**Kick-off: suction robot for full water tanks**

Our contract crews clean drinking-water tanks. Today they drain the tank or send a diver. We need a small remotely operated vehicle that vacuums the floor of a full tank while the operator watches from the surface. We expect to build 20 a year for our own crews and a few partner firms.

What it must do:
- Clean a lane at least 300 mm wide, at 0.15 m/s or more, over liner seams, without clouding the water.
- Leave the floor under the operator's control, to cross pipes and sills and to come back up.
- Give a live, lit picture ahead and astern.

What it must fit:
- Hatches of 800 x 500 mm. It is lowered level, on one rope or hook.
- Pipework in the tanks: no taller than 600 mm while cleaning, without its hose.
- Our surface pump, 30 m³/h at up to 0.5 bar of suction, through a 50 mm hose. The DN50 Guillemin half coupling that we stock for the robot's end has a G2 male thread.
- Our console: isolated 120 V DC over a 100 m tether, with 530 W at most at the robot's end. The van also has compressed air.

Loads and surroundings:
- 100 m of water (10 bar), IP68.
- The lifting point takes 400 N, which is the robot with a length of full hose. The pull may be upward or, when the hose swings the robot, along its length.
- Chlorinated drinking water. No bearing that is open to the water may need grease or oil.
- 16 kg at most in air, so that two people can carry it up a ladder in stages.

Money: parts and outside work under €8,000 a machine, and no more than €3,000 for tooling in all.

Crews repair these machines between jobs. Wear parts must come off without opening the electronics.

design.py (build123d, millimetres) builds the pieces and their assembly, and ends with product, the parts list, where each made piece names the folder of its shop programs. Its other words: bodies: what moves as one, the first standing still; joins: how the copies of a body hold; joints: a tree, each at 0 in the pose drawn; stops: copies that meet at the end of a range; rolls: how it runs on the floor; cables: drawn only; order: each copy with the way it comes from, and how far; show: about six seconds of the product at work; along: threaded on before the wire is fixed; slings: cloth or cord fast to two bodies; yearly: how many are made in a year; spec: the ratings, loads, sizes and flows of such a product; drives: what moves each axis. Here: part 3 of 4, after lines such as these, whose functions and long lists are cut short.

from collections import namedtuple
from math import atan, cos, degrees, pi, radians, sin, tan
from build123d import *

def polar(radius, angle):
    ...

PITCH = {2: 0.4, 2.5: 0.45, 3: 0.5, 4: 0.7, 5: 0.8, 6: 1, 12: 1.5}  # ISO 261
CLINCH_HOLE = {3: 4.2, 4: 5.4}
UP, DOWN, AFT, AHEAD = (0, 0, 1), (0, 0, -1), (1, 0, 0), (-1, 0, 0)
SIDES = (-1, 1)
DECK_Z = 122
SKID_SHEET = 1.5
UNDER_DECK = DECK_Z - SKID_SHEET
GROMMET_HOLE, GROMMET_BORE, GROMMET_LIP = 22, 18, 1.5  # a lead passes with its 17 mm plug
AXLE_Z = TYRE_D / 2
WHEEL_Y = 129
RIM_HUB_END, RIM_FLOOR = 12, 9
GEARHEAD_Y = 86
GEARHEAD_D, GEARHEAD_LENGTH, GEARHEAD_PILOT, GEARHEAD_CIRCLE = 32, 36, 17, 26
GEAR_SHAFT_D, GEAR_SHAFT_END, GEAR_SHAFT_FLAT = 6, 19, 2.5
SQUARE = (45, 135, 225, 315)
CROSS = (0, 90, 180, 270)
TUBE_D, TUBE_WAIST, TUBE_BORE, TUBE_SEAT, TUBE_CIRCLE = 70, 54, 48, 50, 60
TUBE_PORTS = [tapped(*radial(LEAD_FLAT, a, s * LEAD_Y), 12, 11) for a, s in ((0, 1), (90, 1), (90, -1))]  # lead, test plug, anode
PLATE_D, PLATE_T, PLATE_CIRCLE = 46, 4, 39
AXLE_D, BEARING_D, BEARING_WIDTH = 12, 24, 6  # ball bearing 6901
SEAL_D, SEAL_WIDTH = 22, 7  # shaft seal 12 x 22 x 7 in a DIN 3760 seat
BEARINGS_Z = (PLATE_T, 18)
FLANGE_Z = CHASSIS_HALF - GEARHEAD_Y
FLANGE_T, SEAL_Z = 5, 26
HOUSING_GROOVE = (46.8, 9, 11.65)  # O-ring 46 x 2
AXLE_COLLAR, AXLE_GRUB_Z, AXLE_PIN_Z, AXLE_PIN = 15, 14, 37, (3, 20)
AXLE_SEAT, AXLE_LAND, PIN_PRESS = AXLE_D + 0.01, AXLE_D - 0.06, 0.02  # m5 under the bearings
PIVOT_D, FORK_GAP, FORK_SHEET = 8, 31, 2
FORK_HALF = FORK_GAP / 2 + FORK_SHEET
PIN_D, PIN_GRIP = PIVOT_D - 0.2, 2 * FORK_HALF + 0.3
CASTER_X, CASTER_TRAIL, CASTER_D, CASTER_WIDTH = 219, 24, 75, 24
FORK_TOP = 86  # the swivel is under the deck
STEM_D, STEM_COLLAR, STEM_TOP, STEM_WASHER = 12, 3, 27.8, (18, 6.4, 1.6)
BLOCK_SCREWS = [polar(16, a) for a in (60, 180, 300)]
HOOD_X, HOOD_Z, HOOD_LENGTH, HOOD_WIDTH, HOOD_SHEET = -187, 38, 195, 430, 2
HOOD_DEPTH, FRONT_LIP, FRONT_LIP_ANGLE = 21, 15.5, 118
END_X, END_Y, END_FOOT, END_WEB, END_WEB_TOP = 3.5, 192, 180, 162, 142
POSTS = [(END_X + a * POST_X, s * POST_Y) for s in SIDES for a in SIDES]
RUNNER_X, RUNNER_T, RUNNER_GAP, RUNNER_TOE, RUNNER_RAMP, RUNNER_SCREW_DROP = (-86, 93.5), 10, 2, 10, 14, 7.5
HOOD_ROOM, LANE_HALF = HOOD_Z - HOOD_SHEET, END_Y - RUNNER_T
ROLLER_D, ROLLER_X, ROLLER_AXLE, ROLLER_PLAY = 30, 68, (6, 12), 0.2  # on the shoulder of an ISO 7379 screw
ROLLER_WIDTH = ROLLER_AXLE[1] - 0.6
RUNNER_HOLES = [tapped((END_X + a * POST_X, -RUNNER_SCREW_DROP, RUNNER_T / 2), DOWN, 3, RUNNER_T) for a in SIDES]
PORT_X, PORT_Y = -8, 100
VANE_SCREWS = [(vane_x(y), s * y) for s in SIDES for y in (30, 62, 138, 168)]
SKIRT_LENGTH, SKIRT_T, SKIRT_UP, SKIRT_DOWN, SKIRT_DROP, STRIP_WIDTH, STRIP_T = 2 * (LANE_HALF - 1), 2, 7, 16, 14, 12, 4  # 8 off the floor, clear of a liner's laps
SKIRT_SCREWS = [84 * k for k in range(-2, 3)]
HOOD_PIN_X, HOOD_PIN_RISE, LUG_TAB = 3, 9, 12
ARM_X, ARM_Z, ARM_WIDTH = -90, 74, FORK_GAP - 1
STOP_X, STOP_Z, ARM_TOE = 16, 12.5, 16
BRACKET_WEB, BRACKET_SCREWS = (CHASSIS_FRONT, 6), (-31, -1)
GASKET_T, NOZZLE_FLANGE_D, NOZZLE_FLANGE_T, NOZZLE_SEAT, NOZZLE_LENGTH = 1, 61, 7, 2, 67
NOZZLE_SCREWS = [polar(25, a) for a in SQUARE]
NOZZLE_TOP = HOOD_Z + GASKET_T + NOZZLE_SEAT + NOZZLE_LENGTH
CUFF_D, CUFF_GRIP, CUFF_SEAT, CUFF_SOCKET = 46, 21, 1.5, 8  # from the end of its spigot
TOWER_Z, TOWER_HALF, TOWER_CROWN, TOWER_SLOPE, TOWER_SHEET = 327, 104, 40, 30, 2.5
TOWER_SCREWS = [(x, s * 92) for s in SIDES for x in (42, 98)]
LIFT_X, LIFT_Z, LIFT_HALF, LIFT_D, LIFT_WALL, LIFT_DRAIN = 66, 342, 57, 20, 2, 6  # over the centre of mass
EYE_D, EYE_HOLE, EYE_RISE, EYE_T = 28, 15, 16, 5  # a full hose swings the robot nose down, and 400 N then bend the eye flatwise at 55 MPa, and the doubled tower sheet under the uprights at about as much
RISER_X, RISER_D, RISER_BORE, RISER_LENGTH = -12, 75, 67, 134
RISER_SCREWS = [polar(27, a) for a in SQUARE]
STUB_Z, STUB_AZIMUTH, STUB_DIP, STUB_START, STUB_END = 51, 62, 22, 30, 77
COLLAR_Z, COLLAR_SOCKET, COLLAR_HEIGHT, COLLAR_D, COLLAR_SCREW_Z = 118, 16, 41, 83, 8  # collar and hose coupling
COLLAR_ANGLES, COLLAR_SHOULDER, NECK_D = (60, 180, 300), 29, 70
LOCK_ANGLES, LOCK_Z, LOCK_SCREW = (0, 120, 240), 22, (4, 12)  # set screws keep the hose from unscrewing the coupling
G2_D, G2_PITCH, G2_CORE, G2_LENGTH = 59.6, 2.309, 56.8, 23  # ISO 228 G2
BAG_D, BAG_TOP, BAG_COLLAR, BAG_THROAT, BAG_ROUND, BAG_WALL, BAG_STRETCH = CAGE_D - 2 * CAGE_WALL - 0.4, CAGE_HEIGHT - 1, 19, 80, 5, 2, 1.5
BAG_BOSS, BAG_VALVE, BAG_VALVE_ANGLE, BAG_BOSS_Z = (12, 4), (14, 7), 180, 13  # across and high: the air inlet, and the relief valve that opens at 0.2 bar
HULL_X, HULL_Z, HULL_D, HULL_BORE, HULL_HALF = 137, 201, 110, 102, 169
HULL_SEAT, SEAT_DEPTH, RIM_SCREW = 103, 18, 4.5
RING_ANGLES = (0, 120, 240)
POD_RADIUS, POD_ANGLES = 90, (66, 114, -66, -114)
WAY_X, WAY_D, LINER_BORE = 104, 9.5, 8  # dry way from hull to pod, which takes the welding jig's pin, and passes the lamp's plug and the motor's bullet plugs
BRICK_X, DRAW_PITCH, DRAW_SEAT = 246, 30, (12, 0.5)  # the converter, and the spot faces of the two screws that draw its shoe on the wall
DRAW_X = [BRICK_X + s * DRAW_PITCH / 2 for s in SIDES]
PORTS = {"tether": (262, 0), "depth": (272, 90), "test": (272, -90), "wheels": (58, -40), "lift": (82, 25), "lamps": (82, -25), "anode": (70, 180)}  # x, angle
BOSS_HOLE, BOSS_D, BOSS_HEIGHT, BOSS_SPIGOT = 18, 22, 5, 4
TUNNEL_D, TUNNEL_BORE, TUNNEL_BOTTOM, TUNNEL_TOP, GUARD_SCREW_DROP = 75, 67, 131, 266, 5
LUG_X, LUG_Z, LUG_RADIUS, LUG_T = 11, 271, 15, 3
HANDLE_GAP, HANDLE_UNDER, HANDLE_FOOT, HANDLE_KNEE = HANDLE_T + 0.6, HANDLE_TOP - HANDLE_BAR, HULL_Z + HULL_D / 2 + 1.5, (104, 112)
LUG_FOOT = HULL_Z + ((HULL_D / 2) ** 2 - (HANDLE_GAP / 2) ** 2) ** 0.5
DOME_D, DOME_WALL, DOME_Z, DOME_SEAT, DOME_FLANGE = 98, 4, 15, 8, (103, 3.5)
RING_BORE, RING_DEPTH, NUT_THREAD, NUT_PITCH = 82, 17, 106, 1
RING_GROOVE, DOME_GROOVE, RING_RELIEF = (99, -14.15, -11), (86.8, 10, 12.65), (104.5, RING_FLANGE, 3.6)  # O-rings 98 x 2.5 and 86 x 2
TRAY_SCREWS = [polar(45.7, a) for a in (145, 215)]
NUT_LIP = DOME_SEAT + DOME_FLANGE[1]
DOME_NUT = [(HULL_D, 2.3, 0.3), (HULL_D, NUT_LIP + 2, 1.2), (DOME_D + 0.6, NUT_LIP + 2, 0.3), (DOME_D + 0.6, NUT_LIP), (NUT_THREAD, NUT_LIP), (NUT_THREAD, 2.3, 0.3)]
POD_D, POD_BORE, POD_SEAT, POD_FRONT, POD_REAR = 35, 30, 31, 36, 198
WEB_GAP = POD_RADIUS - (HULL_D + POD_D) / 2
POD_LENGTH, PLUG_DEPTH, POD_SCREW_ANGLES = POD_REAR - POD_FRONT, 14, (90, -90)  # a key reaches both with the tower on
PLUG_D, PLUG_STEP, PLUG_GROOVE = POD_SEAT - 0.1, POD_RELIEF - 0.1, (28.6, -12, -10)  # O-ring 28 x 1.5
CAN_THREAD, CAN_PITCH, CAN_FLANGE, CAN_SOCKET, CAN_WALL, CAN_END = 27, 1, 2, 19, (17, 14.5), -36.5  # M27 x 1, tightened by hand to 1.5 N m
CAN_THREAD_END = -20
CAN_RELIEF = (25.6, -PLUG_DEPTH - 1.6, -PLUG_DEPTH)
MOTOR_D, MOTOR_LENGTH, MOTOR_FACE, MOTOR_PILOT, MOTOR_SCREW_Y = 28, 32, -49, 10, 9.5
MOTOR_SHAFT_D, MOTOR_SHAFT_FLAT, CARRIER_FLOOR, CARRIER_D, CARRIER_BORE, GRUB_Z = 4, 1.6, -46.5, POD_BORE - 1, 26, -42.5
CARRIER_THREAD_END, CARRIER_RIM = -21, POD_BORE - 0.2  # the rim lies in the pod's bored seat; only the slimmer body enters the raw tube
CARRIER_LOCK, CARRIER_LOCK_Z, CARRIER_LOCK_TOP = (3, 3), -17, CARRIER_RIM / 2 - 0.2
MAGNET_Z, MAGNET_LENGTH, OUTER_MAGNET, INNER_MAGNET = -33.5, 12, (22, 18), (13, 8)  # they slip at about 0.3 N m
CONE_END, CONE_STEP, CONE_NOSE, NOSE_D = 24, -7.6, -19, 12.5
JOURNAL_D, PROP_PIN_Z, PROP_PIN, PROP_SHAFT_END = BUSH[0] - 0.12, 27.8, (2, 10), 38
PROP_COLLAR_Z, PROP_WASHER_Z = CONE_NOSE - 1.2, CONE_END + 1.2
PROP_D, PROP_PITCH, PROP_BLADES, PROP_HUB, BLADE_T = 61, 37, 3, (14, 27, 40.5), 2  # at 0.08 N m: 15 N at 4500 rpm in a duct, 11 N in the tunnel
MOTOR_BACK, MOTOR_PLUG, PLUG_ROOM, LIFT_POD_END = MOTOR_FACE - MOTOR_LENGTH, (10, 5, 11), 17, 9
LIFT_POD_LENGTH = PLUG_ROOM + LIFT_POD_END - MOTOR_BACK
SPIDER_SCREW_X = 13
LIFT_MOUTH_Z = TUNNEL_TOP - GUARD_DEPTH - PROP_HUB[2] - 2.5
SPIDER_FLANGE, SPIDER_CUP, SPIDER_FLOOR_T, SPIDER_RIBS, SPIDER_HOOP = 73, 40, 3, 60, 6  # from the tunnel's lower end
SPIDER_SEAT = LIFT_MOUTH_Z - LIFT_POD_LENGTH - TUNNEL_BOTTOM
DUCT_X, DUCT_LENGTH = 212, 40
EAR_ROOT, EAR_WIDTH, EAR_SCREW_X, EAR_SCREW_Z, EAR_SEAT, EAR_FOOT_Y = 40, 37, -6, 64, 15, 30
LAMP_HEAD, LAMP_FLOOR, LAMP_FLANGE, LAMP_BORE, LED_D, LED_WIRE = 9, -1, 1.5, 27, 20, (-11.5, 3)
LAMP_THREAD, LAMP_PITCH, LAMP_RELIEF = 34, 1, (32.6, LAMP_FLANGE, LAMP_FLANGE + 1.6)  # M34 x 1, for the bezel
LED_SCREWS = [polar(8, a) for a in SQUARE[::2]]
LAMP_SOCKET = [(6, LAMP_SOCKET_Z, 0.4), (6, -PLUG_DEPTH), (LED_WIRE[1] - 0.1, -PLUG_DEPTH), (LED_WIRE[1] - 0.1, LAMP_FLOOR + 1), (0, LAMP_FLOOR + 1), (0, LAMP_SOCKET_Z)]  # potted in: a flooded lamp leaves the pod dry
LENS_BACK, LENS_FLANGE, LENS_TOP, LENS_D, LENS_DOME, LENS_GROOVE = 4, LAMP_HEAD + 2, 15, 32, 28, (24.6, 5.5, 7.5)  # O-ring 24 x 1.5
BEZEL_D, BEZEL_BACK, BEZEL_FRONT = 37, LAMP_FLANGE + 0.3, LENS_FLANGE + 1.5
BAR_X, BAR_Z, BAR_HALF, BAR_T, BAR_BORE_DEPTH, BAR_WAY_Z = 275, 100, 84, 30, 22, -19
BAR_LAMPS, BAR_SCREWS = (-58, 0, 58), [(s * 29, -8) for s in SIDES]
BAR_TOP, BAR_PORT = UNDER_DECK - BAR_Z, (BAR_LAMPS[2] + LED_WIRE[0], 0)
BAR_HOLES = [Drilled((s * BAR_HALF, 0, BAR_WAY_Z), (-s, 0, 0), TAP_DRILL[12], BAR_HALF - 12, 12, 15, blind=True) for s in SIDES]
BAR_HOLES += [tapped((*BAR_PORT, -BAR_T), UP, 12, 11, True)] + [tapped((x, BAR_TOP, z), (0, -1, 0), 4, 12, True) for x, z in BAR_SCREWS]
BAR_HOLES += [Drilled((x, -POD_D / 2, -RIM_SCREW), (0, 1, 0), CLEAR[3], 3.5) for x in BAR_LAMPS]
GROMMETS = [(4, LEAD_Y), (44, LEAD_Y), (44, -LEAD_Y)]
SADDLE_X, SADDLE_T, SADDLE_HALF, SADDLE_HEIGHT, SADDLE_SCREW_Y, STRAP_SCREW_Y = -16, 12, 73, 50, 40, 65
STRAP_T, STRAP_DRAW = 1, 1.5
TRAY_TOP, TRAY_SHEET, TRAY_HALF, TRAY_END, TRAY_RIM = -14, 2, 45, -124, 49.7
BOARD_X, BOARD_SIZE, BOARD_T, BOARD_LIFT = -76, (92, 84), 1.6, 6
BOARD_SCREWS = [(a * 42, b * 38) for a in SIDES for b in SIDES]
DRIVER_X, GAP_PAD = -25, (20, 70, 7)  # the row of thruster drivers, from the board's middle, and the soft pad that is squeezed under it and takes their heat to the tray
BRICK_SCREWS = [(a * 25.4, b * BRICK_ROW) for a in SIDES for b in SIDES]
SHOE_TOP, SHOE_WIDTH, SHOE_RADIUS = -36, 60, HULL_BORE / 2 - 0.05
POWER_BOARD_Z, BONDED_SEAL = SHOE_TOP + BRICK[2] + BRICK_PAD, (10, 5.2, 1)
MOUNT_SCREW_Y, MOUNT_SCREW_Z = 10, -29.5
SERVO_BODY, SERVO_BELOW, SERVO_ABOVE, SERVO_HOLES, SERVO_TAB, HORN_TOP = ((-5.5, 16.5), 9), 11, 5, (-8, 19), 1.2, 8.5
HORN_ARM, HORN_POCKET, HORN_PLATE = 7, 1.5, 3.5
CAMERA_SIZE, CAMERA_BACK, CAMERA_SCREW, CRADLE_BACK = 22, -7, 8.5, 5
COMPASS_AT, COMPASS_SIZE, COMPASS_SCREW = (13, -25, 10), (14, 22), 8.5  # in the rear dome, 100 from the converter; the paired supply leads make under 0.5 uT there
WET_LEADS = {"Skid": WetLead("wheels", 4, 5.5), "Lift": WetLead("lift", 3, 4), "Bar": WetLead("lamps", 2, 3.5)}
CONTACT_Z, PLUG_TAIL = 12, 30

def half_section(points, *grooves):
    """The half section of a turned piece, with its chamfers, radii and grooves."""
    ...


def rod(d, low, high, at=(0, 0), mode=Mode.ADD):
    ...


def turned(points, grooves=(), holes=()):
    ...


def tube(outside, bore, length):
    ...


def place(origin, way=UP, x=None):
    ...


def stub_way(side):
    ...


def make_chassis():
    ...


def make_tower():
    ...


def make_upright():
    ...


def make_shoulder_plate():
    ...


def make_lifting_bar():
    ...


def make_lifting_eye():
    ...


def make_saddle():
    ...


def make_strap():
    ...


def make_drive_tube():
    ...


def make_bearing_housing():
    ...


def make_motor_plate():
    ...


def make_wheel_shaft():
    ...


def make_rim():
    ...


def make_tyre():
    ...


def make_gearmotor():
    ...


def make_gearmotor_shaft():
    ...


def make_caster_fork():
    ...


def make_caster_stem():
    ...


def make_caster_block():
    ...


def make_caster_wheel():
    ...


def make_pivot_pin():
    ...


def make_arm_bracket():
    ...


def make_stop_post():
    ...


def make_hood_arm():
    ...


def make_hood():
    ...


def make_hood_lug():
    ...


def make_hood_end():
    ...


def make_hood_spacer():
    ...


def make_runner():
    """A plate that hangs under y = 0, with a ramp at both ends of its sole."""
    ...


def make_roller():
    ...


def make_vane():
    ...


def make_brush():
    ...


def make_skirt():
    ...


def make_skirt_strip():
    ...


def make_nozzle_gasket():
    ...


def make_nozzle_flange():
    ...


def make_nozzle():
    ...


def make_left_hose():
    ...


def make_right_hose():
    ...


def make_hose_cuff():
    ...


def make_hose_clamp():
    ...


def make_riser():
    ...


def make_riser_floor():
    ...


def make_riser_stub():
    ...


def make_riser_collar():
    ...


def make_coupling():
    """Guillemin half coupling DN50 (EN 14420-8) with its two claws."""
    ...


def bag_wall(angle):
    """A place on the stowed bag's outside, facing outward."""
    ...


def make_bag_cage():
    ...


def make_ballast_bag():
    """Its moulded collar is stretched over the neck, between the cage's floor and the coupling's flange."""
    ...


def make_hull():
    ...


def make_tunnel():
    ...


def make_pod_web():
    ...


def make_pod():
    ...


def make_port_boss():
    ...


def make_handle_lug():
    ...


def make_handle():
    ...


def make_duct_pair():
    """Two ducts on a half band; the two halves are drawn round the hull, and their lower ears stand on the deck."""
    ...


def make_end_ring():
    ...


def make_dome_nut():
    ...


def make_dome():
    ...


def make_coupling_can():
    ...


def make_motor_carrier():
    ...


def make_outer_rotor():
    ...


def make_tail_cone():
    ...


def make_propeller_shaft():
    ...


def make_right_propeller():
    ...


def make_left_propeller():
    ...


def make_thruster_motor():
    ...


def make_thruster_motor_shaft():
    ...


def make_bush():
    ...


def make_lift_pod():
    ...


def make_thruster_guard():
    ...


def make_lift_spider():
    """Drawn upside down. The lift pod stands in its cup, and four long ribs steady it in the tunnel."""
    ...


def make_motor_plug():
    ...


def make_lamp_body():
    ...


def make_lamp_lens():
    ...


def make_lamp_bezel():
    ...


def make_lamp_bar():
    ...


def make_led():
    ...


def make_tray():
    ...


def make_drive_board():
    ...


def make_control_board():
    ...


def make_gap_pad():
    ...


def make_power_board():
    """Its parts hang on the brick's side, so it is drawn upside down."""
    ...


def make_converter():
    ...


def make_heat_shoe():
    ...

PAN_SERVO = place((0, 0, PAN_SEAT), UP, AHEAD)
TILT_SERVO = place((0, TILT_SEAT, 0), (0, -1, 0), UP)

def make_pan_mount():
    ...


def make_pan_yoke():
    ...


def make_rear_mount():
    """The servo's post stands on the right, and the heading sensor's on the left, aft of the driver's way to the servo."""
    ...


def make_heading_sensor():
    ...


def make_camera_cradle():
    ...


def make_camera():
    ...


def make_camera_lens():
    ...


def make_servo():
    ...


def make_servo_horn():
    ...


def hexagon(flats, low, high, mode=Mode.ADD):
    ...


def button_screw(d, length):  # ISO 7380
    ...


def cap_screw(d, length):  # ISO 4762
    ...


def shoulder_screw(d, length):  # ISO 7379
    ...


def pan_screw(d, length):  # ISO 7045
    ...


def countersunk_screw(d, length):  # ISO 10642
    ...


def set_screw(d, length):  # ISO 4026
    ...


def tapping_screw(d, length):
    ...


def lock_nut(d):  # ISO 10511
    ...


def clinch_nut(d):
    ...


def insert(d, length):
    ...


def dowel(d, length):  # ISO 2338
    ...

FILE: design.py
def e_clip():  # DIN 6799-6
    with BuildPart() as clip:
        with BuildSketch():
            Circle(6)
            Circle(3, mode=Mode.SUBTRACT)
            Polygon((0, -2.63), (6, -2.63), (6, 2.63), (0, 2.63), align=None, mode=Mode.SUBTRACT)
        extrude(amount=0.7)
    return clip.part


def o_ring(bore, cord):
    with BuildPart() as ring:
        Torus((bore + cord) / 2, cord / 2)
    return ring.part


def port_fitting(head, bore=0):
    """A fitting for an M12 x 1.5 port, sealed by the O-ring under its hexagon."""
    with BuildPart() as fitting:
        revolve(half_section([(12, -8, 0.8), (12, 4), *head, (bore, head[-1][1]), (bore, -8)]), Axis.Z)
        hexagon(15, 0, 4)
        if bore:
            rod(bore, 0, 4, mode=Mode.SUBTRACT)
    return fitting.part


def wet_connector():
    return port_fitting([(14, 4), (14, CONTACT_Z, 0.5)])


def wet_plug(name):
    """Moulded round its lead, which ends on the contacts; the rubber grips its connector."""
    d = WET_LEADS[name].d
    return turned([(17, 6, 0.6), (17, 20, 1), (12, 20), (8, PLUG_TAIL), (d, PLUG_TAIL), (d, CONTACT_Z), (13.8, CONTACT_Z), (13.8, 6)])


def make_grommet():
    rim, bore = GROMMET_HOLE + 2 * GROMMET_LIP, GROMMET_BORE
    return turned([(rim, -1.5, -0.6), (rim, 0), (GROMMET_HOLE, 0), (GROMMET_HOLE, SKID_SHEET), (rim, SKID_SHEET), (rim, SKID_SHEET + 1.5, -0.6), (bore, SKID_SHEET + 1.5), (bore, -1.5)])


def make_air_fitting():
    with BuildPart() as fitting:
        revolve(half_section([(5, -5, 0.5), (5, 4), (10.5, 4), (10.5, 18, 0.8), (6, 18), (6, 8), (0, 8), (0, -5)]), Axis.Z)
        hexagon(10, 0, 4)
        rod(2.5, -5, 8, mode=Mode.SUBTRACT)
    return fitting.part


# ======== Where things stand

DECK = Pos(0, 0, DECK_Z)
DRIVES = [place((0, s * GEARHEAD_Y, AXLE_Z), (0, s, 0), UP) for s in SIDES]
WHEELS = [drive * Pos(0, 0, WHEEL_Y - GEARHEAD_Y) for drive in DRIVES]
DRIVE_TUBE = place((0, 0, AXLE_Z), (0, 1, 0), UP)
CASTER = Pos(CASTER_X, 0, FORK_TOP)
HOOD = Pos(HOOD_X, 0, HOOD_Z)
NOZZLES = [HOOD * Pos(PORT_X, s * PORT_Y, 0) for s in SIDES]
ROLLERS = [place((HOOD_X + a * ROLLER_X, s * LANE_HALF, ROLLER_D / 2), (0, -s, 0)) for s in SIDES for a in SIDES]
SKIRT = HOOD * place((HOOD_LENGTH / 2, 0, -SKIRT_DROP), AFT, (0, 1, 0))
PIVOTS = [(CASTER_X + CASTER_TRAIL, 0, CASTER_D / 2), (ARM_X, 0, ARM_Z), (HOOD_X + HOOD_PIN_X, 0, HOOD_Z + HOOD_PIN_RISE)]
PINS = [place((x, -FORK_HALF, z), (0, 1, 0), DOWN) for x, _, z in PIVOTS]
STOPS = [(ARM_X + STOP_X, ARM_Z + s * STOP_Z) for s in SIDES]
RISER = Pos(RISER_X, 0, TOWER_Z)
# The middle of each shoulder's inner face under the lifting bar, facing inward
SHOULDERS = [place((LIFT_X, s * (TOWER_HALF + TOWER_CROWN) / 2, TOWER_Z - (TOWER_HALF - TOWER_CROWN) / 2 * tan(radians(TOWER_SLOPE))),
                   (0, -s * sin(radians(TOWER_SLOPE)), -cos(radians(TOWER_SLOPE))), AFT) * Pos(0, 0, TOWER_SHEET) for s in SIDES]
STUBS = [RISER * place((0, 0, STUB_Z), stub_way(s), Vector(UP) - stub_way(s) * stub_way(s).Z) for s in SIDES]
CUFFS = [nozzle * Pos(0, 0, NOZZLE_TOP - HOOD_Z) for nozzle in NOZZLES] + [stub * Pos(0, 0, STUB_END) for stub in STUBS]
HULL_FRAME = place((HULL_X, 0, HULL_Z), AFT, UP)


def outward(angle):
    return Vector(0, -sin(radians(angle)), cos(radians(angle)))


def on_hull(x, angle, radius):
    return Vector(x, 0, HULL_Z) + outward(angle) * radius


def ringed(frame, radius, angles, z):
    """Places on a cylinder about the frame's z, each facing outward."""
    return [frame * place((*polar(radius, a), z), (*polar(1, a), 0)) for a in angles]


def under(x, y, z):
    return place((x, y, z), DOWN)


BOSSES = {name: place(on_hull(x, angle, HULL_D / 2), outward(angle), AFT) for name, (x, angle) in PORTS.items()}
SOCKETS = {name: boss * Pos(0, 0, BOSS_HEIGHT) for name, boss in BOSSES.items()}
LIFT_THRUSTER = place((HULL_X, 0, LIFT_MOUTH_Z), UP, AFT)
THRUSTERS = [place(on_hull(POD_REAR, a, POD_RADIUS), AFT, outward(a)) for a in POD_ANGLES] + [LIFT_THRUSTER]
LAMP_BAR = place((BAR_X, 0, BAR_Z), AFT, (0, 1, 0))
FRONT_LAMPS = [place(on_hull(POD_FRONT, a, POD_RADIUS), AHEAD, outward(a)) for a in POD_ANGLES]
REAR_LAMPS = [LAMP_BAR * Pos(x, 0, 0) for x in BAR_LAMPS]
LAMPS = FRONT_LAMPS + REAR_LAMPS
GUARD, SPIDER = Pos(HULL_X, 0, TUNNEL_TOP), place((HULL_X, 0, TUNNEL_BOTTOM), DOWN, AFT)
DUCTS = [Pos(DUCT_X, 0, HULL_Z) * Rot(turn, 0, 0) for turn in (180, 0)]
RINGS = [place((HULL_X + s * HULL_HALF, 0, HULL_Z), (s, 0, 0), UP) for s in SIDES]
BAYS = [place((HULL_X + s * HULL_HALF, 0, HULL_Z), UP, (s, 0, 0)) for s in SIDES]
BOARDS = [bay * Pos(BOARD_X, 0, TRAY_TOP + BOARD_LIFT) for bay in BAYS]
EYES = [bay * Pos(DOME_Z, 0, 0) for bay in BAYS]
CAMERAS = [eye * place((CAMERA_BACK, 0, 0), AFT, (0, 1, 0)) for eye in EYES]
SERVOS = [EYES[0] * PAN_SERVO, EYES[0] * TILT_SERVO, EYES[1] * TILT_SERVO]
TUBE_SOCKETS = [DRIVE_TUBE * place(port.at, -Vector(port.along)) for port in TUBE_PORTS]
PENETRATORS = [TUBE_SOCKETS[0], LAMP_BAR * under(*BAR_PORT, -BAR_T)]
LIFT_GLAND = LIFT_THRUSTER * place((0, 0, -LIFT_POD_LENGTH), DOWN, (0, 1, 0))
TEST_PLUGS = [SOCKETS["test"], *[LAMP_BAR * place(hole.at, -Vector(hole.along)) for hole in BAR_HOLES[:2]], TUBE_SOCKETS[1]]
ANODES = [SOCKETS["anode"], TUBE_SOCKETS[2]]
WEBS = [place(on_hull(WAY_X, a, (HULL_D + WEB_GAP) / 2), outward(a), AFT) for a in POD_ANGLES]
BAG = RISER * Pos(0, 0, COLLAR_Z + COLLAR_SHOULDER) * Rot(0, 0, 40)  # turns the air inlet out of the rope's way, still between the lobes
AIR_INLET = BAG * bag_wall(0) * Pos(0, 0, BAG_BOSS[1])
CONVERTER = Pos(BRICK_X, 0, HULL_Z)
DRAW_SEATS = [place(on_hull(x, 180, HULL_D / 2 - DRAW_SEAT[1]), DOWN) for x in DRAW_X]
COMPASS = EYES[1] * place(COMPASS_AT, (0, -1, 0), AFT)
PROPELLER_HANDS = {"Right propeller": (0, 3, 4), "Left propeller": (1, 2)}


def copies(piece, places):
    return [where * piece for where in places]


def each(frames, *spots):
    """The same spots in every frame."""
    return [frame * spot for frame in frames for spot in spots]


def pod_screws(plugs, angles=POD_SCREW_ANGLES):
    return [where for plug in plugs for where in ringed(plug, POD_D / 2, angles, -RIM_SCREW)]


def lift(z):
    return Pos(0, 0, z)


def middle(groove):
    return lift((groove[1] + groove[2]) / 2)


if __name__ == "__main__":
    assembly = Compound(children=[
        DECK * make_chassis(),  # Chassis-1
        *copies(make_grommet(), [Pos(x, y, UNDER_DECK) for x, y in GROMMETS]),  # Grommet
        place((SADDLE_X, 0, DECK_Z), AFT, (0, 1, 0)) * make_saddle(),  # Saddle-1
        *copies(button_screw(4, 12), [under(SADDLE_X, s * SADDLE_SCREW_Y, UNDER_DECK) for s in SIDES]),  # Saddle screw
        Pos(SADDLE_X, 0, HULL_Z) * make_strap(),  # Strap-1
        *copies(button_screw(4, 12), [Pos(SADDLE_X, s * STRAP_SCREW_Y, DECK_Z + SADDLE_HEIGHT + STRAP_DRAW + STRAP_T) for s in SIDES]),  # Strap screw

        DRIVE_TUBE * make_drive_tube(),  # Drive tube-1
        *copies(port_fitting([(11, 4), (11, 13, 1)], 6.2), PENETRATORS),  # Penetrator
        *copies(make_gearmotor(), DRIVES),  # Gearmotor
        *copies(make_gearmotor_shaft(), DRIVES),  # Gearmotor shaft
        *copies(make_motor_plate(), DRIVES),  # Motor plate
        *copies(countersunk_screw(3, 8), each(DRIVES, *[Pos(*polar(GEARHEAD_CIRCLE / 2, a), PLATE_T - 0.09) for a in CROSS])),  # Gearhead screw
        *copies(make_wheel_shaft(), DRIVES),  # Wheel shaft
        *copies(set_screw(4, 5), each(DRIVES, place((GEAR_SHAFT_FLAT + 5, 0, AXLE_GRUB_Z), AFT))),  # Shaft set screw
        *copies(tube(15.8, AXLE_D, BEARING_WIDTH), each(DRIVES, *map(lift, BEARINGS_Z))),  # Bearing inner ring
        *copies(turned([(BEARING_D, 0, 0.3), (BEARING_D, BEARING_WIDTH, 0.3), (16.1, BEARING_WIDTH), (16.1, 0)]), each(DRIVES, *map(lift, BEARINGS_Z))),  # Bearing outer ring
        *copies(make_bearing_housing(), DRIVES),  # Bearing housing
        *copies(cap_screw(3, 10), each(DRIVES, *[under(*polar(PLATE_CIRCLE / 2, a), 0) for a in SQUARE])),  # Plate screw
        *copies(turned([(SEAL_D, 0, 0.5), (SEAL_D, SEAL_WIDTH), (19, SEAL_WIDTH), (19, 2), (15, 2), (15, 6), (AXLE_LAND, 5), (13, 0)]), each(DRIVES, lift(SEAL_Z))),  # Shaft seal
        *copies(o_ring(46, 2), each(DRIVES, middle(HOUSING_GROOVE))),  # Housing O-ring
        *copies(button_screw(4, 16), each(DRIVES, *[Pos(*polar(TUBE_CIRCLE / 2, a), FLANGE_Z + FLANGE_T) for a in SQUARE])),  # Housing screw
        *copies(dowel(*AXLE_PIN), each(DRIVES, place((-AXLE_PIN[1] / 2, 0, AXLE_PIN_Z), AFT))),  # Wheel pin
        *copies(make_rim(), WHEELS),  # Rim
        *copies(make_tyre(), WHEELS),  # Tyre
        *copies(tube(10, 5.3, 1), each(WHEELS, lift(RIM_HUB_END))),  # Wheel washer
        *copies(button_screw(5, 12), each(WHEELS, lift(RIM_HUB_END + 1))),  # Wheel screw

        CASTER * lift(STEM_COLLAR) * make_caster_block(),  # Caster block-1
        *copies(button_screw(4, 12), [Pos(CASTER_X + x, y, DECK_Z) for x, y in BLOCK_SCREWS]),  # Block screw
        CASTER * make_caster_stem(),  # Caster stem-1
        *copies(tube(*STEM_WASHER), each([CASTER], lift(STEM_TOP), under(0, 0, -FORK_SHEET))),  # Stem washer
        CASTER * lift(STEM_TOP + STEM_WASHER[2]) * button_screw(6, 10),  # Stem screw-1
        CASTER * under(0, 0, -FORK_SHEET - STEM_WASHER[2]) * button_screw(6, 12),  # Fork screw-1
        CASTER * make_caster_fork(),  # Caster fork-1
        place(PIVOTS[0], (0, 1, 0)) * make_caster_wheel(),  # Caster wheel-1
        *copies(make_pivot_pin(), PINS),  # Pivot pin
        *copies(e_clip(), each(PINS, lift(PIN_GRIP + 0.02))),  # Pin clip

        lift(UNDER_DECK) * make_arm_bracket(),  # Arm bracket-1
        *copies(clinch_nut(4), [under(x, 0, UNDER_DECK - FORK_SHEET) for x in BRACKET_SCREWS]),  # Bracket nut
        *copies(button_screw(4, 6), [Pos(x, 0, DECK_Z) for x in BRACKET_SCREWS]),  # Bracket screw
        *copies(make_stop_post(), [place((x, -FORK_GAP / 2, z), (0, 1, 0)) for x, z in STOPS]),  # Stop post
        *copies(button_screw(4, 8), [place((x, s * FORK_HALF, z), (0, s, 0)) for s in SIDES for x, z in STOPS]),  # Stop screw
        place(PIVOTS[1], (0, -1, 0), AFT) * make_hood_arm(),  # Hood arm-1
        HOOD * make_hood(),  # Hood-1
        *copies(make_hood_lug(), [HOOD * place((HOOD_PIN_X, s * FORK_GAP / 2, 0), (0, s, 0), (-s, 0, 0)) for s in SIDES]),  # Hood lug
        *copies(make_hood_spacer(), [HOOD * Pos(x, y, HOOD_SHEET - HOOD_DEPTH) for x, y in POSTS]),  # Hood spacer
        *copies(make_hood_end(), [HOOD * place((END_X, s * END_Y, -HOOD_DEPTH), UP, (s, 0, 0)) for s in SIDES]),  # Hood end
        *copies(button_screw(4, 30), [HOOD * under(x, y, -HOOD_DEPTH) for x, y in POSTS]),  # Spacer screw
        *copies(lock_nut(4), [HOOD * Pos(x, y, 0) for x, y in POSTS]),  # Spacer nut
        *copies(make_runner(), [HOOD * Pos(0, s * (END_Y - RUNNER_T / 2), -HOOD_SHEET) * Rot(90, 0, 0) for s in SIDES]),  # Runner
        *copies(button_screw(3, 10), [HOOD * place((x, s * (END_Y + HOOD_SHEET), z - HOOD_SHEET), (0, s, 0)) for s in SIDES for (x, z, _), *_ in RUNNER_HOLES]),  # Runner screw
        *copies(make_roller(), each(ROLLERS, lift((ROLLER_AXLE[1] - ROLLER_WIDTH) / 2))),  # Roller
        *copies(shoulder_screw(*ROLLER_AXLE), each(ROLLERS, lift(ROLLER_AXLE[1]))),  # Roller screw
        HOOD * lift(-HOOD_SHEET) * make_vane(),  # Vane-1
        HOOD * lift(-HOOD_SHEET) * make_brush(),  # Brush-1
        *copies(button_screw(3, 12), [HOOD * Pos(x, y, 0) for x, y in VANE_SCREWS]),  # Vane screw
        SKIRT * lift(-HOOD_SHEET - SKIRT_T) * make_skirt(),  # Skirt-1
        SKIRT * lift(-HOOD_SHEET - SKIRT_T - STRIP_T) * make_skirt_strip(),  # Skirt strip-1
        *copies(button_screw(3, 8), [SKIRT * Pos(u, 0, 0) for u in SKIRT_SCREWS]),  # Skirt screw
        *copies(clinch_nut(3), each(NOZZLES, *[under(x, y, -HOOD_SHEET) for x, y in NOZZLE_SCREWS])),  # Nozzle nut
        *copies(make_nozzle_gasket(), NOZZLES),  # Nozzle gasket
        *copies(make_nozzle_flange(), each(NOZZLES, lift(GASKET_T))),  # Nozzle flange
        *copies(make_nozzle(), each(NOZZLES, lift(GASKET_T + NOZZLE_SEAT))),  # Nozzle
        *copies(button_screw(3, 12), each(NOZZLES, *[Pos(x, y, GASKET_T + NOZZLE_FLANGE_T) for x, y in NOZZLE_SCREWS])),  # Nozzle screw
        CUFFS[0] * lift(CUFF_SOCKET) * make_left_hose(),  # Left hose-1
        CUFFS[1] * lift(CUFF_SOCKET) * make_right_hose(),  # Right hose-1
        *copies(make_hose_cuff(), CUFFS),  # Hose cuff
        *copies(make_hose_clamp(), each(CUFFS[:2], lift(-CUFF_GRIP / 2) * Rot(0, 0, 180)) + each(CUFFS[2:], lift(-CUFF_GRIP / 2))),  # Hose clamp

        lift(TOWER_Z) * make_tower(),  # Tower-1
        *copies(make_shoulder_plate(), SHOULDERS),  # Shoulder plate
        *copies(make_upright(), [place((LIFT_X, s * LIFT_HALF, LIFT_Z), UP, (s, 0, 0)) for s in SIDES]),  # Upright
        place((LIFT_X, -LIFT_HALF, LIFT_Z), (0, 1, 0)) * make_lifting_bar(),  # Lifting bar-1
        place((LIFT_X - EYE_T / 2, 0, LIFT_Z + LIFT_D / 2), AFT, (0, 1, 0)) * make_lifting_eye(),  # Lifting eye-1
        *copies(clinch_nut(4), [Pos(x, y, DECK_Z + TOWER_SHEET) for x, y in TOWER_SCREWS]),  # Tower nut
        *copies(button_screw(4, 8), [under(x, y, UNDER_DECK) for x, y in TOWER_SCREWS]),  # Tower screw
        RISER * make_riser(),  # Riser-1
        RISER * make_riser_floor(),  # Riser floor-1
        *copies(make_riser_stub(), STUBS),  # Riser stub
        *copies(button_screw(4, 8), [RISER * under(x, y, -TOWER_SHEET) for x, y in RISER_SCREWS]),  # Riser screw
        RISER * lift(COLLAR_Z) * make_riser_collar(),  # Riser collar-1
        *copies(button_screw(4, 8), ringed(RISER, COLLAR_D / 2, COLLAR_ANGLES, COLLAR_Z + COLLAR_SCREW_Z)),  # Collar screw
        RISER * lift(COLLAR_Z + COLLAR_HEIGHT) * make_coupling(),  # Hose coupling-1
        *copies(set_screw(*LOCK_SCREW), ringed(RISER, G2_D / 2 + LOCK_SCREW[1], LOCK_ANGLES, COLLAR_Z + LOCK_Z)),  # Coupling set screw
        BAG * make_bag_cage(),  # Bag cage-1
        BAG * make_ballast_bag(),  # Ballast bag-1
        AIR_INLET * make_air_fitting(),  # Air fitting-1

        HULL_FRAME * make_hull(),  # Hull-1
        Pos(HULL_X, 0, TUNNEL_BOTTOM) * make_tunnel(),  # Tunnel-1
        *copies(make_pod_web(), WEBS),  # Pod web
        *copies(make_pod(), THRUSTERS[:4]),  # Pod
        *copies(tube(WAY_D + 0.1, LINER_BORE, POD_RADIUS - (POD_BORE + HULL_BORE) / 2 + 1), [place(on_hull(WAY_X, a, HULL_BORE / 2 - 1), outward(a)) for a in POD_ANGLES]),  # Way liner
        *copies(make_port_boss(), BOSSES.values()),  # Port boss
        *copies(make_handle_lug(), [place((LUG_X, s * HANDLE_GAP / 2, LUG_FOOT), (0, s, 0), (-s, 0, 0)) for s in SIDES]),  # Handle lug
        SOCKETS["tether"] * port_fitting([(14, 4), (14, 12), (16, 12), (16, 22, 0.8), (12, 22), (12, 32, 1)]),  # Tether connector-1
        SOCKETS["wheels"] * wet_connector(),  # Skid connector-1
        SOCKETS["wheels"] * wet_plug("Skid"),  # Skid plug-1
        SOCKETS["lift"] * wet_connector(),  # Lift connector-1
        SOCKETS["lift"] * wet_plug("Lift"),  # Lift plug-1
        SOCKETS["lamps"] * wet_connector(),  # Bar connector-1
        SOCKETS["lamps"] * wet_plug("Bar"),  # Bar plug-1
        SOCKETS["depth"] * port_fitting([(13, 4), (13, 6, 0.8)]),  # Depth sensor-1
        *copies(port_fitting([(10, 4), (10, 6, 0.8)]), TEST_PLUGS),  # Test plug
        *copies(port_fitting([(14, 4), (14, 14, 1.5)]), ANODES),  # Anode
        *copies(make_duct_pair(), DUCTS),  # Duct pair
        *copies(lock_nut(5), each(DUCTS, place((EAR_SCREW_X, EAR_SEAT, -EAR_SCREW_Z), (0, 1, 0), UP))),  # Ear nut
        *copies(insert(4, 6), [under(DUCT_X + EAR_SCREW_X, s * EAR_FOOT_Y, DECK_Z) for s in SIDES]),  # Foot insert
        *copies(cap_screw(5, 40), each(DUCTS, place((EAR_SCREW_X, EAR_SEAT, EAR_SCREW_Z), (0, 1, 0)))),  # Ear screw
        *copies(button_screw(4, 8), [under(DUCT_X + EAR_SCREW_X, s * EAR_FOOT_Y, UNDER_DECK) for s in SIDES]),  # Foot screw
        place((LUG_X, 0, LUG_Z), (0, -1, 0), AFT) * make_handle(),  # Handle-1
        place((LUG_X, -HANDLE_GAP / 2 - LUG_T, LUG_Z), (0, -1, 0)) * button_screw(6, 25),  # Handle screw-1
        place((LUG_X, HANDLE_GAP / 2 + LUG_T, LUG_Z), (0, 1, 0)) * lock_nut(6),  # Handle nut-1

        *copies(make_thruster_motor(), each(THRUSTERS, lift(MOTOR_FACE))),  # Thruster motor
        *copies(make_thruster_motor_shaft(), each(THRUSTERS, lift(MOTOR_FACE))),  # Thruster motor shaft
        *copies(make_motor_carrier(), THRUSTERS),  # Motor carrier

        *copies(cap_screw(3, 6), each(THRUSTERS, *[Pos(0, s * MOTOR_SCREW_Y, CARRIER_FLOOR) for s in SIDES])),  # Motor screw
        *copies(make_outer_rotor(), THRUSTERS),  # Outer rotor
        *copies(set_screw(3, 4), each(THRUSTERS, place((MOTOR_SHAFT_FLAT + 4, 0, GRUB_Z), AFT))),  # Rotor set screw
        *copies(tube(*OUTER_MAGNET, MAGNET_LENGTH), each(THRUSTERS, lift(MAGNET_Z))),  # Outer magnet
        *copies(make_coupling_can(), THRUSTERS),  # Coupling can
        *copies(set_screw(*CARRIER_LOCK), each(THRUSTERS, place((CARRIER_LOCK_TOP, 0, CARRIER_LOCK_Z), AFT))),  # Carrier set screw
        *copies(o_ring(28, 1.5), each(THRUSTERS + LAMPS, middle(PLUG_GROOVE))),  # Pod O-ring
        *copies(tube(*INNER_MAGNET, MAGNET_LENGTH), each(THRUSTERS, lift(MAGNET_Z))),  # Inner magnet
        *copies(make_propeller_shaft(), THRUSTERS),  # Propeller shaft
        *copies(make_tail_cone(), THRUSTERS),  # Tail cone
        *copies(make_bush(), each(THRUSTERS, under(0, 0, CONE_NOSE), lift(CONE_END))),  # Bush
        *copies(tube(12, 6.4, 1.6), each(THRUSTERS, lift(PROP_WASHER_Z))),  # Thrust washer
        *copies(dowel(*PROP_PIN), each(THRUSTERS, place((-PROP_PIN[1] / 2, 0, PROP_PIN_Z), AFT))),  # Propeller pin
        *copies(make_right_propeller(), [THRUSTERS[k] for k in PROPELLER_HANDS["Right propeller"]]),  # Right propeller
        *copies(make_left_propeller(), [THRUSTERS[k] for k in PROPELLER_HANDS["Left propeller"]]),  # Left propeller
        *copies(button_screw(3, 8), each(THRUSTERS, lift(PROP_HUB[2]))),  # Propeller screw
        *copies(button_screw(3, 10), pod_screws(THRUSTERS)),  # Pod screw
        LIFT_THRUSTER * make_lift_pod(),  # Lift pod-1
        LIFT_THRUSTER * lift(MOTOR_BACK) * make_motor_plug(),  # Motor plug-1
        LIFT_GLAND * port_fitting([(13, 4), (13, 15, 1.5)], WET_LEADS["Lift"].d + 0.2),  # Lift gland-1
        SPIDER * make_lift_spider(),  # Lift spider-1
        *copies(button_screw(3, 8), [SPIDER * Pos(s * SPIDER_SCREW_X, 0, SPIDER_FLOOR_T - SPIDER_SEAT) for s in SIDES]),  # Spider screw
        GUARD * make_thruster_guard(),  # Thruster guard-1
        *copies(tapping_screw(2.9, 13), [spot for ring in (GUARD, SPIDER) for spot in ringed(ring, TUNNEL_D / 2, (90, 270), -GUARD_SCREW_DROP)]),  # Tunnel screw
        *copies(make_lamp_body(), LAMPS),  # Lamp body
        *copies(make_led(), each(LAMPS, lift(LAMP_FLOOR))),  # LED module
        *copies(pan_screw(2.5, 6), each(LAMPS, *[Pos(x, y, LAMP_FLOOR + 1.6) for x, y in LED_SCREWS])),  # LED screw
        *copies(turned(LAMP_SOCKET), each(LAMPS, Pos(LED_WIRE[0], 0, 0))),  # Lamp socket
        *copies(make_lamp_lens(), LAMPS),  # Lamp lens
        *copies(o_ring(24, 1.5), each(LAMPS, middle(LENS_GROOVE))),  # Lens O-ring
        *copies(make_lamp_bezel(), LAMPS),  # Lamp bezel
        *copies(button_screw(3, 6), pod_screws(FRONT_LAMPS) + pod_screws(REAR_LAMPS, POD_SCREW_ANGLES[1:])),  # Lamp screw
        LAMP_BAR * make_lamp_bar(),  # Lamp bar-1
        *copies(button_screw(4, 12), [Pos(BAR_X + z, y, DECK_Z) for y, z in BAR_SCREWS]),  # Bar screw

        *copies(make_end_ring(), RINGS),  # End ring
        *copies(o_ring(98, 2.5), each(RINGS, middle(RING_GROOVE))),  # Hull O-ring
        *copies(o_ring(86, 2), each(RINGS, middle(DOME_GROOVE))),  # Dome O-ring
        *copies(make_dome(), RINGS),  # Dome
        *copies(make_dome_nut(), RINGS),  # Dome nut
        *copies(button_screw(3, 8), [spot for ring in RINGS for spot in ringed(ring, HULL_D / 2, RING_ANGLES, -RIM_SCREW)]),  # Ring screw
        *copies(make_tray(), BAYS),  # Tray
        *copies(button_screw(3, 8), each(RINGS, *[under(x, y, -RING_DEPTH - TRAY_SHEET) for x, y in TRAY_SCREWS])),  # Tray screw
        *copies(tube(CLINCH_HOLE[3], 3, BOARD_LIFT + TRAY_SHEET), each(BOARDS, *[Pos(x, y, -BOARD_LIFT - TRAY_SHEET) for x, y in BOARD_SCREWS])),  # Standoff
        BOARDS[0] * Pos(DRIVER_X, 0, -BOARD_LIFT) * make_gap_pad(),  # Gap pad-1
        BOARDS[0] * make_drive_board(),  # Drive board-1
        BOARDS[1] * make_control_board(),  # Control board-1
        *copies(button_screw(3, 6), each(BOARDS, *[Pos(x, y, BOARD_T) for x, y in BOARD_SCREWS])),  # Board screw
        CONVERTER * make_heat_shoe(),  # Heat shoe-1
        CONVERTER * lift(SHOE_TOP) * make_converter(),  # Converter-1
        CONVERTER * place((0, 0, POWER_BOARD_Z + BOARD_T), DOWN, AFT) * make_power_board(),  # Power board-1
        *copies(button_screw(3, 20), [CONVERTER * Pos(x, y, POWER_BOARD_Z + BOARD_T) for x, y in BRICK_SCREWS]),  # Converter screw
        *copies(tube(*BONDED_SEAL), DRAW_SEATS),  # Bonded seal
        *copies(button_screw(5, 12), each(DRAW_SEATS, lift(BONDED_SEAL[2]))),  # Draw screw
        EYES[0] * make_pan_mount(),  # Pan mount-1
        EYES[1] * make_rear_mount(),  # Rear mount-1
        COMPASS * make_heading_sensor(),  # Heading sensor-1
        *copies(tapping_screw(2.2, 6.5), [COMPASS * Pos(0, s * COMPASS_SCREW, BOARD_T) for s in SIDES]),  # Sensor screw
        *copies(tapping_screw(2.9, 9.5), each(BAYS, *[place((-RING_DEPTH - TRAY_SHEET, s * MOUNT_SCREW_Y, MOUNT_SCREW_Z), AHEAD) for s in SIDES])),  # Mount screw
        *copies(make_servo(), SERVOS),  # Servo
        *copies(make_servo_horn(), SERVOS),  # Servo horn
        *copies(tapping_screw(2.2, 6.5), each(SERVOS, *[Pos(x, 0, SERVO_TAB) for x in SERVO_HOLES])),  # Servo screw
        *copies(pan_screw(2, 6), each(SERVOS, lift(HORN_TOP - HORN_POCKET + HORN_PLATE))),  # Horn screw
        EYES[0] * make_pan_yoke(),  # Pan yoke-1
        *copies(make_camera_cradle(), EYES),  # Camera cradle
        *copies(make_camera(), CAMERAS),  # Camera
        *copies(make_camera_lens(), CAMERAS),  # Camera lens
        *copies(tapping_screw(2.2, 6.5), each(CAMERAS, *[Pos(s * CAMERA_SCREW, s * CAMERA_SCREW, 1.6) for s in SIDES])),  # Camera screw
    ])


# ======== The product

STAINLESS, YELLOW, BLACK = "stainless steel", "#e2c410 paint", "black plastic"
S316, AL6061, AL5052, POM = "stainless steel 316", "aluminium 6061-T6", "aluminium 5052-H32", "acetal (POM)"


def made(material, finish, *names, **more):
    return {name: {"folder": name.lower().replace(" ", "_"), "material": material, "finish": finish, **more} for name in names}


def standard(size, *names, finish=STAINLESS):
    return {name: {"bought": size, "finish": finish} for name in names}


def bought(what, material, finish, grams, *threads, **more):
    return {"bought": what, "material": material, "finish": finish, "grams": grams, **({"threads": list(threads)} if threads else {}), **more}


def thread(male, d, start, end, pitch=None, at=(0, 0)):
    return {"male": male, "d": d, "pitch": pitch or PITCH[d], "from": [*at, start], "to": [*at, end]}


def some(name, *numbers):
    return [f"{name}-{n}" for n in numbers]


def batch(name, k, count=1):
    """The k-th lot of count copies, from 1."""
    return some(name, *range((k - 1) * count + 1, k * count + 1))


def every(name, count):
    return batch(name, 1, count)


def spot(frame, *point):
    return tuple((frame * Pos(*point)).position)


def facing(frame, way=UP):
    return tuple(round(v, 6) for v in (frame * Pos(*way)).position - frame.position)


def put(names, way=None, travel=30, frame=Location()):
    return {"put": [names] if isinstance(names, str) else names, **({"from": facing(frame, way), "travel": travel} if way else {})}


def group(name, *steps):
    return {"group": name, "steps": list(steps)}


def screwed_in(name, first, frame, angles):
    """Screws that go in toward the frame's z, one at each angle."""
    return [put(f"{name}-{first + k}", (*polar(1, a), 0), 12, frame) for k, a in enumerate(angles)]


PORT_THREAD = thread(True, 12, 0, -8)
GEARMOTOR = "DC motor 24 V 10 W, 5000 rpm, with 32 mm gearhead 159:1"
THRUSTER_MOTOR = "brushless motor 2832, 24 V 50 W, 4500 rpm"
SERVO = "micro servo 5 V, 0.2 N m, with horn"
CAMERA = "board camera 700 TVL 5 V, with M12 lens"
pieces = {
    **made(S316, STAINLESS, "Chassis", "Tower", "Shoulder plate", "Upright", "Lifting bar", "Lifting eye", "Strap", "Wheel shaft", "Caster stem", "Caster fork", "Pivot pin", "Stop post", "Hood spacer", "Propeller shaft"),
    **made(S316, "black paint", "Arm bracket"),
    **made(AL5052, YELLOW, "Hood", "Hood lug", "Hood end", "Handle lug"),
    **made(AL5052, "aluminium", "Tray"),
    **made(AL5052, "grey anodised aluminium", "Skirt strip"),
    **made(AL6061, YELLOW, "Hull", "Tunnel", "Pod web", "Pod", "Port boss", "Riser", "Riser floor", "Riser stub"),
    **made(AL6061, "dark grey anodised aluminium", "Drive tube", "Bearing housing", "Lift pod"),
    **made(AL6061, "dark grey anodised aluminium", "Lamp body", threads=[thread(True, LAMP_THREAD, LAMP_HEAD, LAMP_RELIEF[2], LAMP_PITCH)]),
    **made(AL6061, "aluminium", "Motor plate", "Heat shoe"),
    **made(AL6061, "aluminium", "Motor carrier", threads=[thread(False, CAN_THREAD, -PLUG_DEPTH, CARRIER_THREAD_END, CAN_PITCH)]),
    **made(AL6061, "grey anodised aluminium", "End ring", threads=[thread(True, NUT_THREAD, DOME_SEAT, RING_RELIEF[2], NUT_PITCH)]),
    **made(AL6061, "grey anodised aluminium", "Dome nut", threads=[thread(False, NUT_THREAD, DOME_NUT[0][1], NUT_LIP - 2, NUT_PITCH)]),
    **made("free-cutting steel 11SMnPb30", "zinc steel", "Outer rotor"),
    **made(POM, BLACK, "Saddle", "Caster block", "Hood arm", "Handle", "Tail cone", "Lamp bar", "Roller"),
    **made(POM, BLACK, "Coupling can", threads=[thread(True, CAN_THREAD, CAN_THREAD_END, CAN_RELIEF[1], CAN_PITCH)]),
    **made(POM, BLACK, "Lamp bezel", threads=[thread(False, LAMP_THREAD, BEZEL_BACK, LAMP_HEAD, LAMP_PITCH)]),
    **made(POM, "#dfe6f0 plastic", "Caster wheel"),
    **made("HDPE", BLACK, "Runner", "Vane"),
    **made("PVC", "dark grey plastic", "Nozzle flange"),
    **made("PVC", "dark grey plastic", "Riser collar", threads=[thread(False, G2_D, COLLAR_HEIGHT, COLLAR_SOCKET, G2_PITCH)]),
    **made("acrylic", "clear", "Nozzle", "Lamp lens"),
    **made("rubber EPDM", "black rubber", "Skirt", "Nozzle gasket"),
    **made("PA12", YELLOW, "Rim", "Duct pair"),
    **made("PA12", BLACK, "Right propeller", "Left propeller", "Thruster guard", "Lift spider", "Bag cage", "Pan mount", "Pan yoke", "Rear mount", "Camera cradle"),
    **made("FR4", "green plastic", "Drive board", "Control board", "Power board"),
    **standard("ISO7380 M3x6", "Lamp screw", "Board screw"),
    **standard("ISO7380 M3x8", "Skirt screw", "Propeller screw", "Spider screw", "Ring screw", "Tray screw"),
    **standard("ISO7380 M3x10", "Pod screw", "Runner screw"),
    **standard("ISO7380 M3x12", "Vane screw", "Nozzle screw"),
    **standard("ISO7380 M3x20", "Converter screw"),
    **standard("ISO7380 M4x6", "Bracket screw"),
    **standard("ISO7380 M4x8", "Stop screw", "Tower screw", "Riser screw", "Collar screw", "Foot screw"),
    **standard("ISO7380 M4x12", "Saddle screw", "Strap screw", "Block screw", "Bar screw"),
    **standard("ISO7380 M4x16", "Housing screw"),
    **standard("ISO7380 M4x30", "Spacer screw"),
    **standard("ISO7380 M5x12", "Wheel screw", "Draw screw"),
    **standard("ISO7380 M6x10", "Stem screw"),
    **standard("ISO7380 M6x12", "Fork screw"),
    **standard("ISO7380 M6x25", "Handle screw"),
    **standard("ISO4762 M3x6", "Motor screw"),
    **standard("ISO4762 M3x10", "Plate screw"),
    **standard("ISO4762 M5x40", "Ear screw"),
    **standard("ISO10642 M3x8", "Gearhead screw"),
    **standard("ISO7045 M2x6", "Horn screw"),
    **standard("ISO7045 M2.5x6", "LED screw"),
    **standard("ISO4026 M3x3", "Carrier set screw"),
    **standard("ISO4026 M3x4", "Rotor set screw"),
    **standard("ISO4026 M4x5", "Shaft set screw"),
    **standard("ISO4026 M4x12", "Coupling set screw"),
    **standard("TAPPING 2.2x6.5", "Servo screw", "Camera screw", "Sensor screw"),
    **standard("TAPPING 2.9x9.5", "Mount screw"),
    **standard("TAPPING 2.9x13", "Tunnel screw"),
    **standard("ISO10511 M4", "Spacer nut"),
    **standard("ISO7040 M5", "Ear nut"),
    **standard("ISO7040 M6", "Handle nut"),
    **standard("ISO7089 M5", "Wheel washer"),
    **standard("ISO7089 M6", "Thrust washer"),
    **standard("ISO2338 3x20", "Wheel pin"),
    **standard("ISO2338 2x10", "Propeller pin"),
    **standard("DIN6799 6", "Pin clip"),
    **standard("CLINCH M3", "Nozzle nut"),
    **standard("CLINCH M4", "Bracket nut", "Tower nut"),  # the hardened kind, for stainless sheet
    **standard("STANDOFF M3x8", "Standoff"),
    **standard("INSERT M4x6", "Foot insert", finish="brass"),
    **standard("BEARING 6901", "Bearing inner ring", "Bearing outer ring"),
    **standard("ORING 24x1.5", "Lens O-ring", finish="black rubber"),
    **standard("ORING 28x1.5", "Pod O-ring", finish="black rubber"),
    **standard("ORING 46x2", "Housing O-ring", finish="black rubber"),
    **standard("ORING 86x2", "Dome O-ring", finish="black rubber"),
    **standard("ORING 98x2.5", "Hull O-ring", finish="black rubber"),
    "Gearmotor": bought(GEARMOTOR, "steel", "steel", 290, *[thread(False, 3, 0, -5.5, at=polar(GEARHEAD_CIRCLE / 2, a)) for a in CROSS]),
    "Gearmotor shaft": bought(GEARMOTOR, "steel", "steel", 5),
    "Thruster motor": bought(THRUSTER_MOTOR, "steel", "black paint", 77, *[thread(False, 3, 0, -4.5, at=(0, s * MOTOR_SCREW_Y)) for s in SIDES]),
    "Thruster motor shaft": bought(THRUSTER_MOTOR, "steel", "steel", 3),
    "Outer magnet": bought("ring magnet NdFeB 22 x 18 x 12, 6 poles", "NdFeB", "nickel", 11),
    "Inner magnet": bought("ring magnet NdFeB 13 x 8 x 12, 6 poles, epoxy coated", "NdFeB", "black paint", 7),
    "Stem washer": bought("large washer ISO 7093 M6, A4", S316, STAINLESS, 2.8),
    "Bush": bought("flanged polymer plain bearing 6 x 8 x 7, for use under water", POM, "beige plastic", 0.3),
    "Shaft seal": bought("radial shaft seal for 10 bar, 12 x 22 x 7, EPDM, stainless spring", "rubber EPDM", "black rubber", 3),
    "Tyre": bought("solid rubber tyre 125 x 30", "rubber EPDM", "black rubber", 260),
    "Left hose": bought("corrugated suction hose 38 mm, left", "TPU", "#666873 plastic", 130),
    "Right hose": bought("corrugated suction hose 38 mm, right", "TPU", "#666873 plastic", 130),
    "Hose cuff": bought("cuff for 38 mm suction hose", "rubber EPDM", "black rubber", 15),
    "Hose clamp": bought("bolt hose clamp 44-47 mm, W4", S316, STAINLESS, 45),
    "Hose coupling": bought("Guillemin half coupling DN50 with G2 male thread", "aluminium", "aluminium", 210, thread(True, G2_D, 0, -G2_LENGTH, G2_PITCH)),
    "Dome": bought("acrylic dome port 98 mm, flanged, 100 m", "acrylic", "clear", 80),
    "Way liner": bought("silicone cable sleeve 9.5 x 8", "silicone", "white rubber", 0.7),
    "Grommet": bought("rubber grommet 18 x 22", "rubber EPDM", "black rubber", 1.3),
    "Ballast bag": bought("closed two-lobed lift bag 6 l, welded to order from 0.25 TPU-coated nylon, with shock cords, 0.2 bar relief valve and M5 inlet", "TPU", BLACK, 110,
                          {**thread(False, 5, 0, 0), "from": [BAG_D / 2 + BAG_BOSS[1], 0, BAG_BOSS_Z], "to": [BAG_D / 2 - BAG_WALL - 2, 0, BAG_BOSS_Z]}),
    "Brush": bought("strip brush with a pliant 4 x 6 polyurethane back and soft nylon bristles 11 long, cut to 490", "TPU", BLACK, 18),
    "Roller screw": bought("shoulder screw ISO 7379 6 x 12, A4", S316, STAINLESS, 6, thread(True, 5, -ROLLER_AXLE[1] - 9.5, -ROLLER_AXLE[1])),
    "Lift gland": bought("compression cable gland M12 x 1.5 for a 4 mm lead, 30 bar, with O-ring", "aluminium", "black anodised aluminium", 8, PORT_THREAD),
    "Motor plug": bought("keyed plug and socket 3-pin 3 A, crimped", "PA6", "white plastic", 0.6),
    "Air fitting": bought("self-sealing quick coupling M5 for 6 mm air line, shut when unplugged", S316, STAINLESS, 9, thread(True, 5, 0, -5)),
    "Penetrator": bought("potted cable penetrator M12 x 1.5 with O-ring", "aluminium", "black anodised aluminium", 7, PORT_THREAD),
    "Tether connector": bought("wet-mate power inlet socket 300 V 10 A, 8-pin: two pins a pole, data and video, M12 x 1.5", S316, "black rubber", 35, PORT_THREAD),
    **{f"{name} connector": bought(f"wet-mate bulkhead connector {wet.pins}-pin 5 A, keyed, M12 x 1.5", "aluminium", "black anodised aluminium", 9, PORT_THREAD) for name, wet in WET_LEADS.items()},
    **{f"{name} plug": bought(f"wet-mate plug {wet.pins}-pin 5 A, keyed, moulded on its lead", "rubber CR", "black rubber", 10) for name, wet in WET_LEADS.items()},
    "Anode": bought("magnesium pencil anode 14 x 10 on an M12 x 1.5 plug with O-ring", "aluminium", "aluminium", 7, PORT_THREAD),
    "Depth sensor": bought("pressure and temperature sensor 30 bar, I2C 3.3 V, M12 x 1.5", "aluminium", "black anodised aluminium", 8, PORT_THREAD),
    "Test plug": bought("vacuum test plug M12 x 1.5 with O-ring", "aluminium", "black anodised aluminium", 6, PORT_THREAD),
    "LED module": bought("LED module 24 V 8 W 900 lm with current regulator, 20 mm", "aluminium", "white paint", 2),
    "Lamp socket": bought("sealed feed-through socket 2-pin 1 A, 3 mm shank, with its plug", "PA6", BLACK, 0.4),
    "Converter": bought("isolated DC-DC converter, DOSA half brick, 66-160 V to 24 V 500 W, with through holes and solder pins", "aluminium", BLACK, 110),
    "Gap pad": bought("ultra-soft silicone thermal pad 3 W/mK, 70 x 20 x 7, insulating, self-adhesive on one side", "silicone", "grey rubber", 29),
    "Bonded seal": bought("bonded seal washer M5, stainless ring with EPDM lip", S316, STAINLESS, 0.4),
    "Heading sensor": bought("heading sensor module with compass, gyro and accelerometer, I2C 3.3 V", "FR4", "blue plastic", 1.5),
    "Servo": bought(SERVO, "ABS", "blue plastic", 7),
    "Servo horn": bought(SERVO, POM, "white plastic", 0.5, thread(False, 2, HORN_TOP, HORN_TOP - 5.5)),
    "Camera": bought(CAMERA, "FR4", "green plastic", 3),
    "Camera lens": bought(CAMERA, "ABS", BLACK, 5),
}

PROPELLERS = {k + 1: f"{name}-{n + 1}" for name, pods in PROPELLER_HANDS.items() for n, k in enumerate(pods)}
WHEEL_NAMES = {1: "left wheel", 2: "right wheel"}
ROLLER_NAMES = {1: "front left roller", 2: "rear left roller", 3: "front right roller", 4: "rear right roller"}
THRUSTER_NAMES = {1: "upper left thruster", 2: "lower left thruster", 3: "upper right thruster", 4: "lower right thruster", 5: "vertical thruster"}


def one_of(k, *names):
    return [f"{name}-{k}" for name in names]


bodies = {
    "frame": ["Chassis-1"],
    **{name: one_of(k, "Gearmotor shaft", "Wheel shaft", "Shaft set screw", "Wheel pin", "Rim", "Tyre", "Wheel washer", "Wheel screw") + batch("Bearing inner ring", k, 2) for k, name in WHEEL_NAMES.items()},
    "caster fork": one_of(1, "Caster fork", "Caster stem", "Stem screw", "Fork screw", "Pivot pin", "Pin clip") + every("Stem washer", 2),
    "caster wheel": ["Caster wheel-1"],
    "hood arm": ["Hood arm-1"],
    "hood": ["Hood-1", "Vane-1", "Brush-1", "Skirt-1", "Skirt strip-1", "Pivot pin-3", "Pin clip-3", *every("Hose cuff", 2), *every("Hose clamp", 2), *every("Skirt screw", 5)]
            + [copy for name in ("Hood lug", "Hood end", "Runner", "Nozzle gasket", "Nozzle flange", "Nozzle") for copy in every(name, 2)]
            + [copy for name in ("Hood spacer", "Spacer screw", "Spacer nut", "Runner screw", "Roller screw") for copy in every(name, 4)]
            + [copy for name in ("Vane screw", "Nozzle nut", "Nozzle screw") for copy in every(name, 8)],
    **{name: [f"Roller-{k}"] for k, name in ROLLER_NAMES.items()},
    **{name: one_of(k, "Thruster motor shaft", "Outer rotor", "Rotor set screw", "Outer magnet", "Inner magnet", "Propeller shaft", "Thrust washer", "Propeller pin", "Propeller screw") + [PROPELLERS[k]] for k, name in THRUSTER_NAMES.items()},
    "camera yoke": ["Pan yoke-1", "Servo horn-1", "Horn screw-1", "Servo-2", *batch("Servo screw", 2, 2)],
    **{name: one_of(k, "Camera cradle", "Camera", "Camera lens") + one_of(k + 1, "Servo horn", "Horn screw") + batch("Camera screw", k, 2) for k, name in ((1, "front camera"), (2, "rear camera"))},
}

joins = [
    # TIG welds, watertight on the hull, and all round each web; a jig holds the pods on mandrels, with a pin through each way
    *[[copy, "Hull-1", "weld"] for copy in ["Tunnel-1", *every("Pod web", 4), *every("Port boss", len(PORTS)), *every("Handle lug", 2)]],
    *[[*one_of(k, "Pod", "Pod web"), "weld"] for k in range(1, 5)],
    *[[copy, "Riser-1", "weld"] for copy in ["Riser floor-1", *every("Riser stub", 2)]],
    *[[copy, "Hood-1", "weld"] for copy in every("Hood lug", 2)],
    *[[copy, other, "weld"] for copy in every("Upright", 2) for other in ("Tower-1", "Lifting bar-1")],
    ["Lifting eye-1", "Lifting bar-1", "weld"],
    *[[copy, "Tower-1", "weld"] for copy in every("Shoulder plate", 2)],
    # Nuts and stand-offs are clinched into sheet; the brass inserts are knurled and set hot
    *[[copy, sheet, "press"] for name, count, sheet in (("Tower nut", 4, "Tower-1"), ("Bracket nut", 2, "Arm bracket-1"), ("Nozzle nut", 8, "Hood-1")) for copy in every(name, count)],
    *[[f"{name} plug-1", f"{name} connector-1", "press"] for name in WET_LEADS],
    ["Ballast bag-1", "Riser collar-1", "press"],
    ["Brush-1", "Vane-1", "press"],
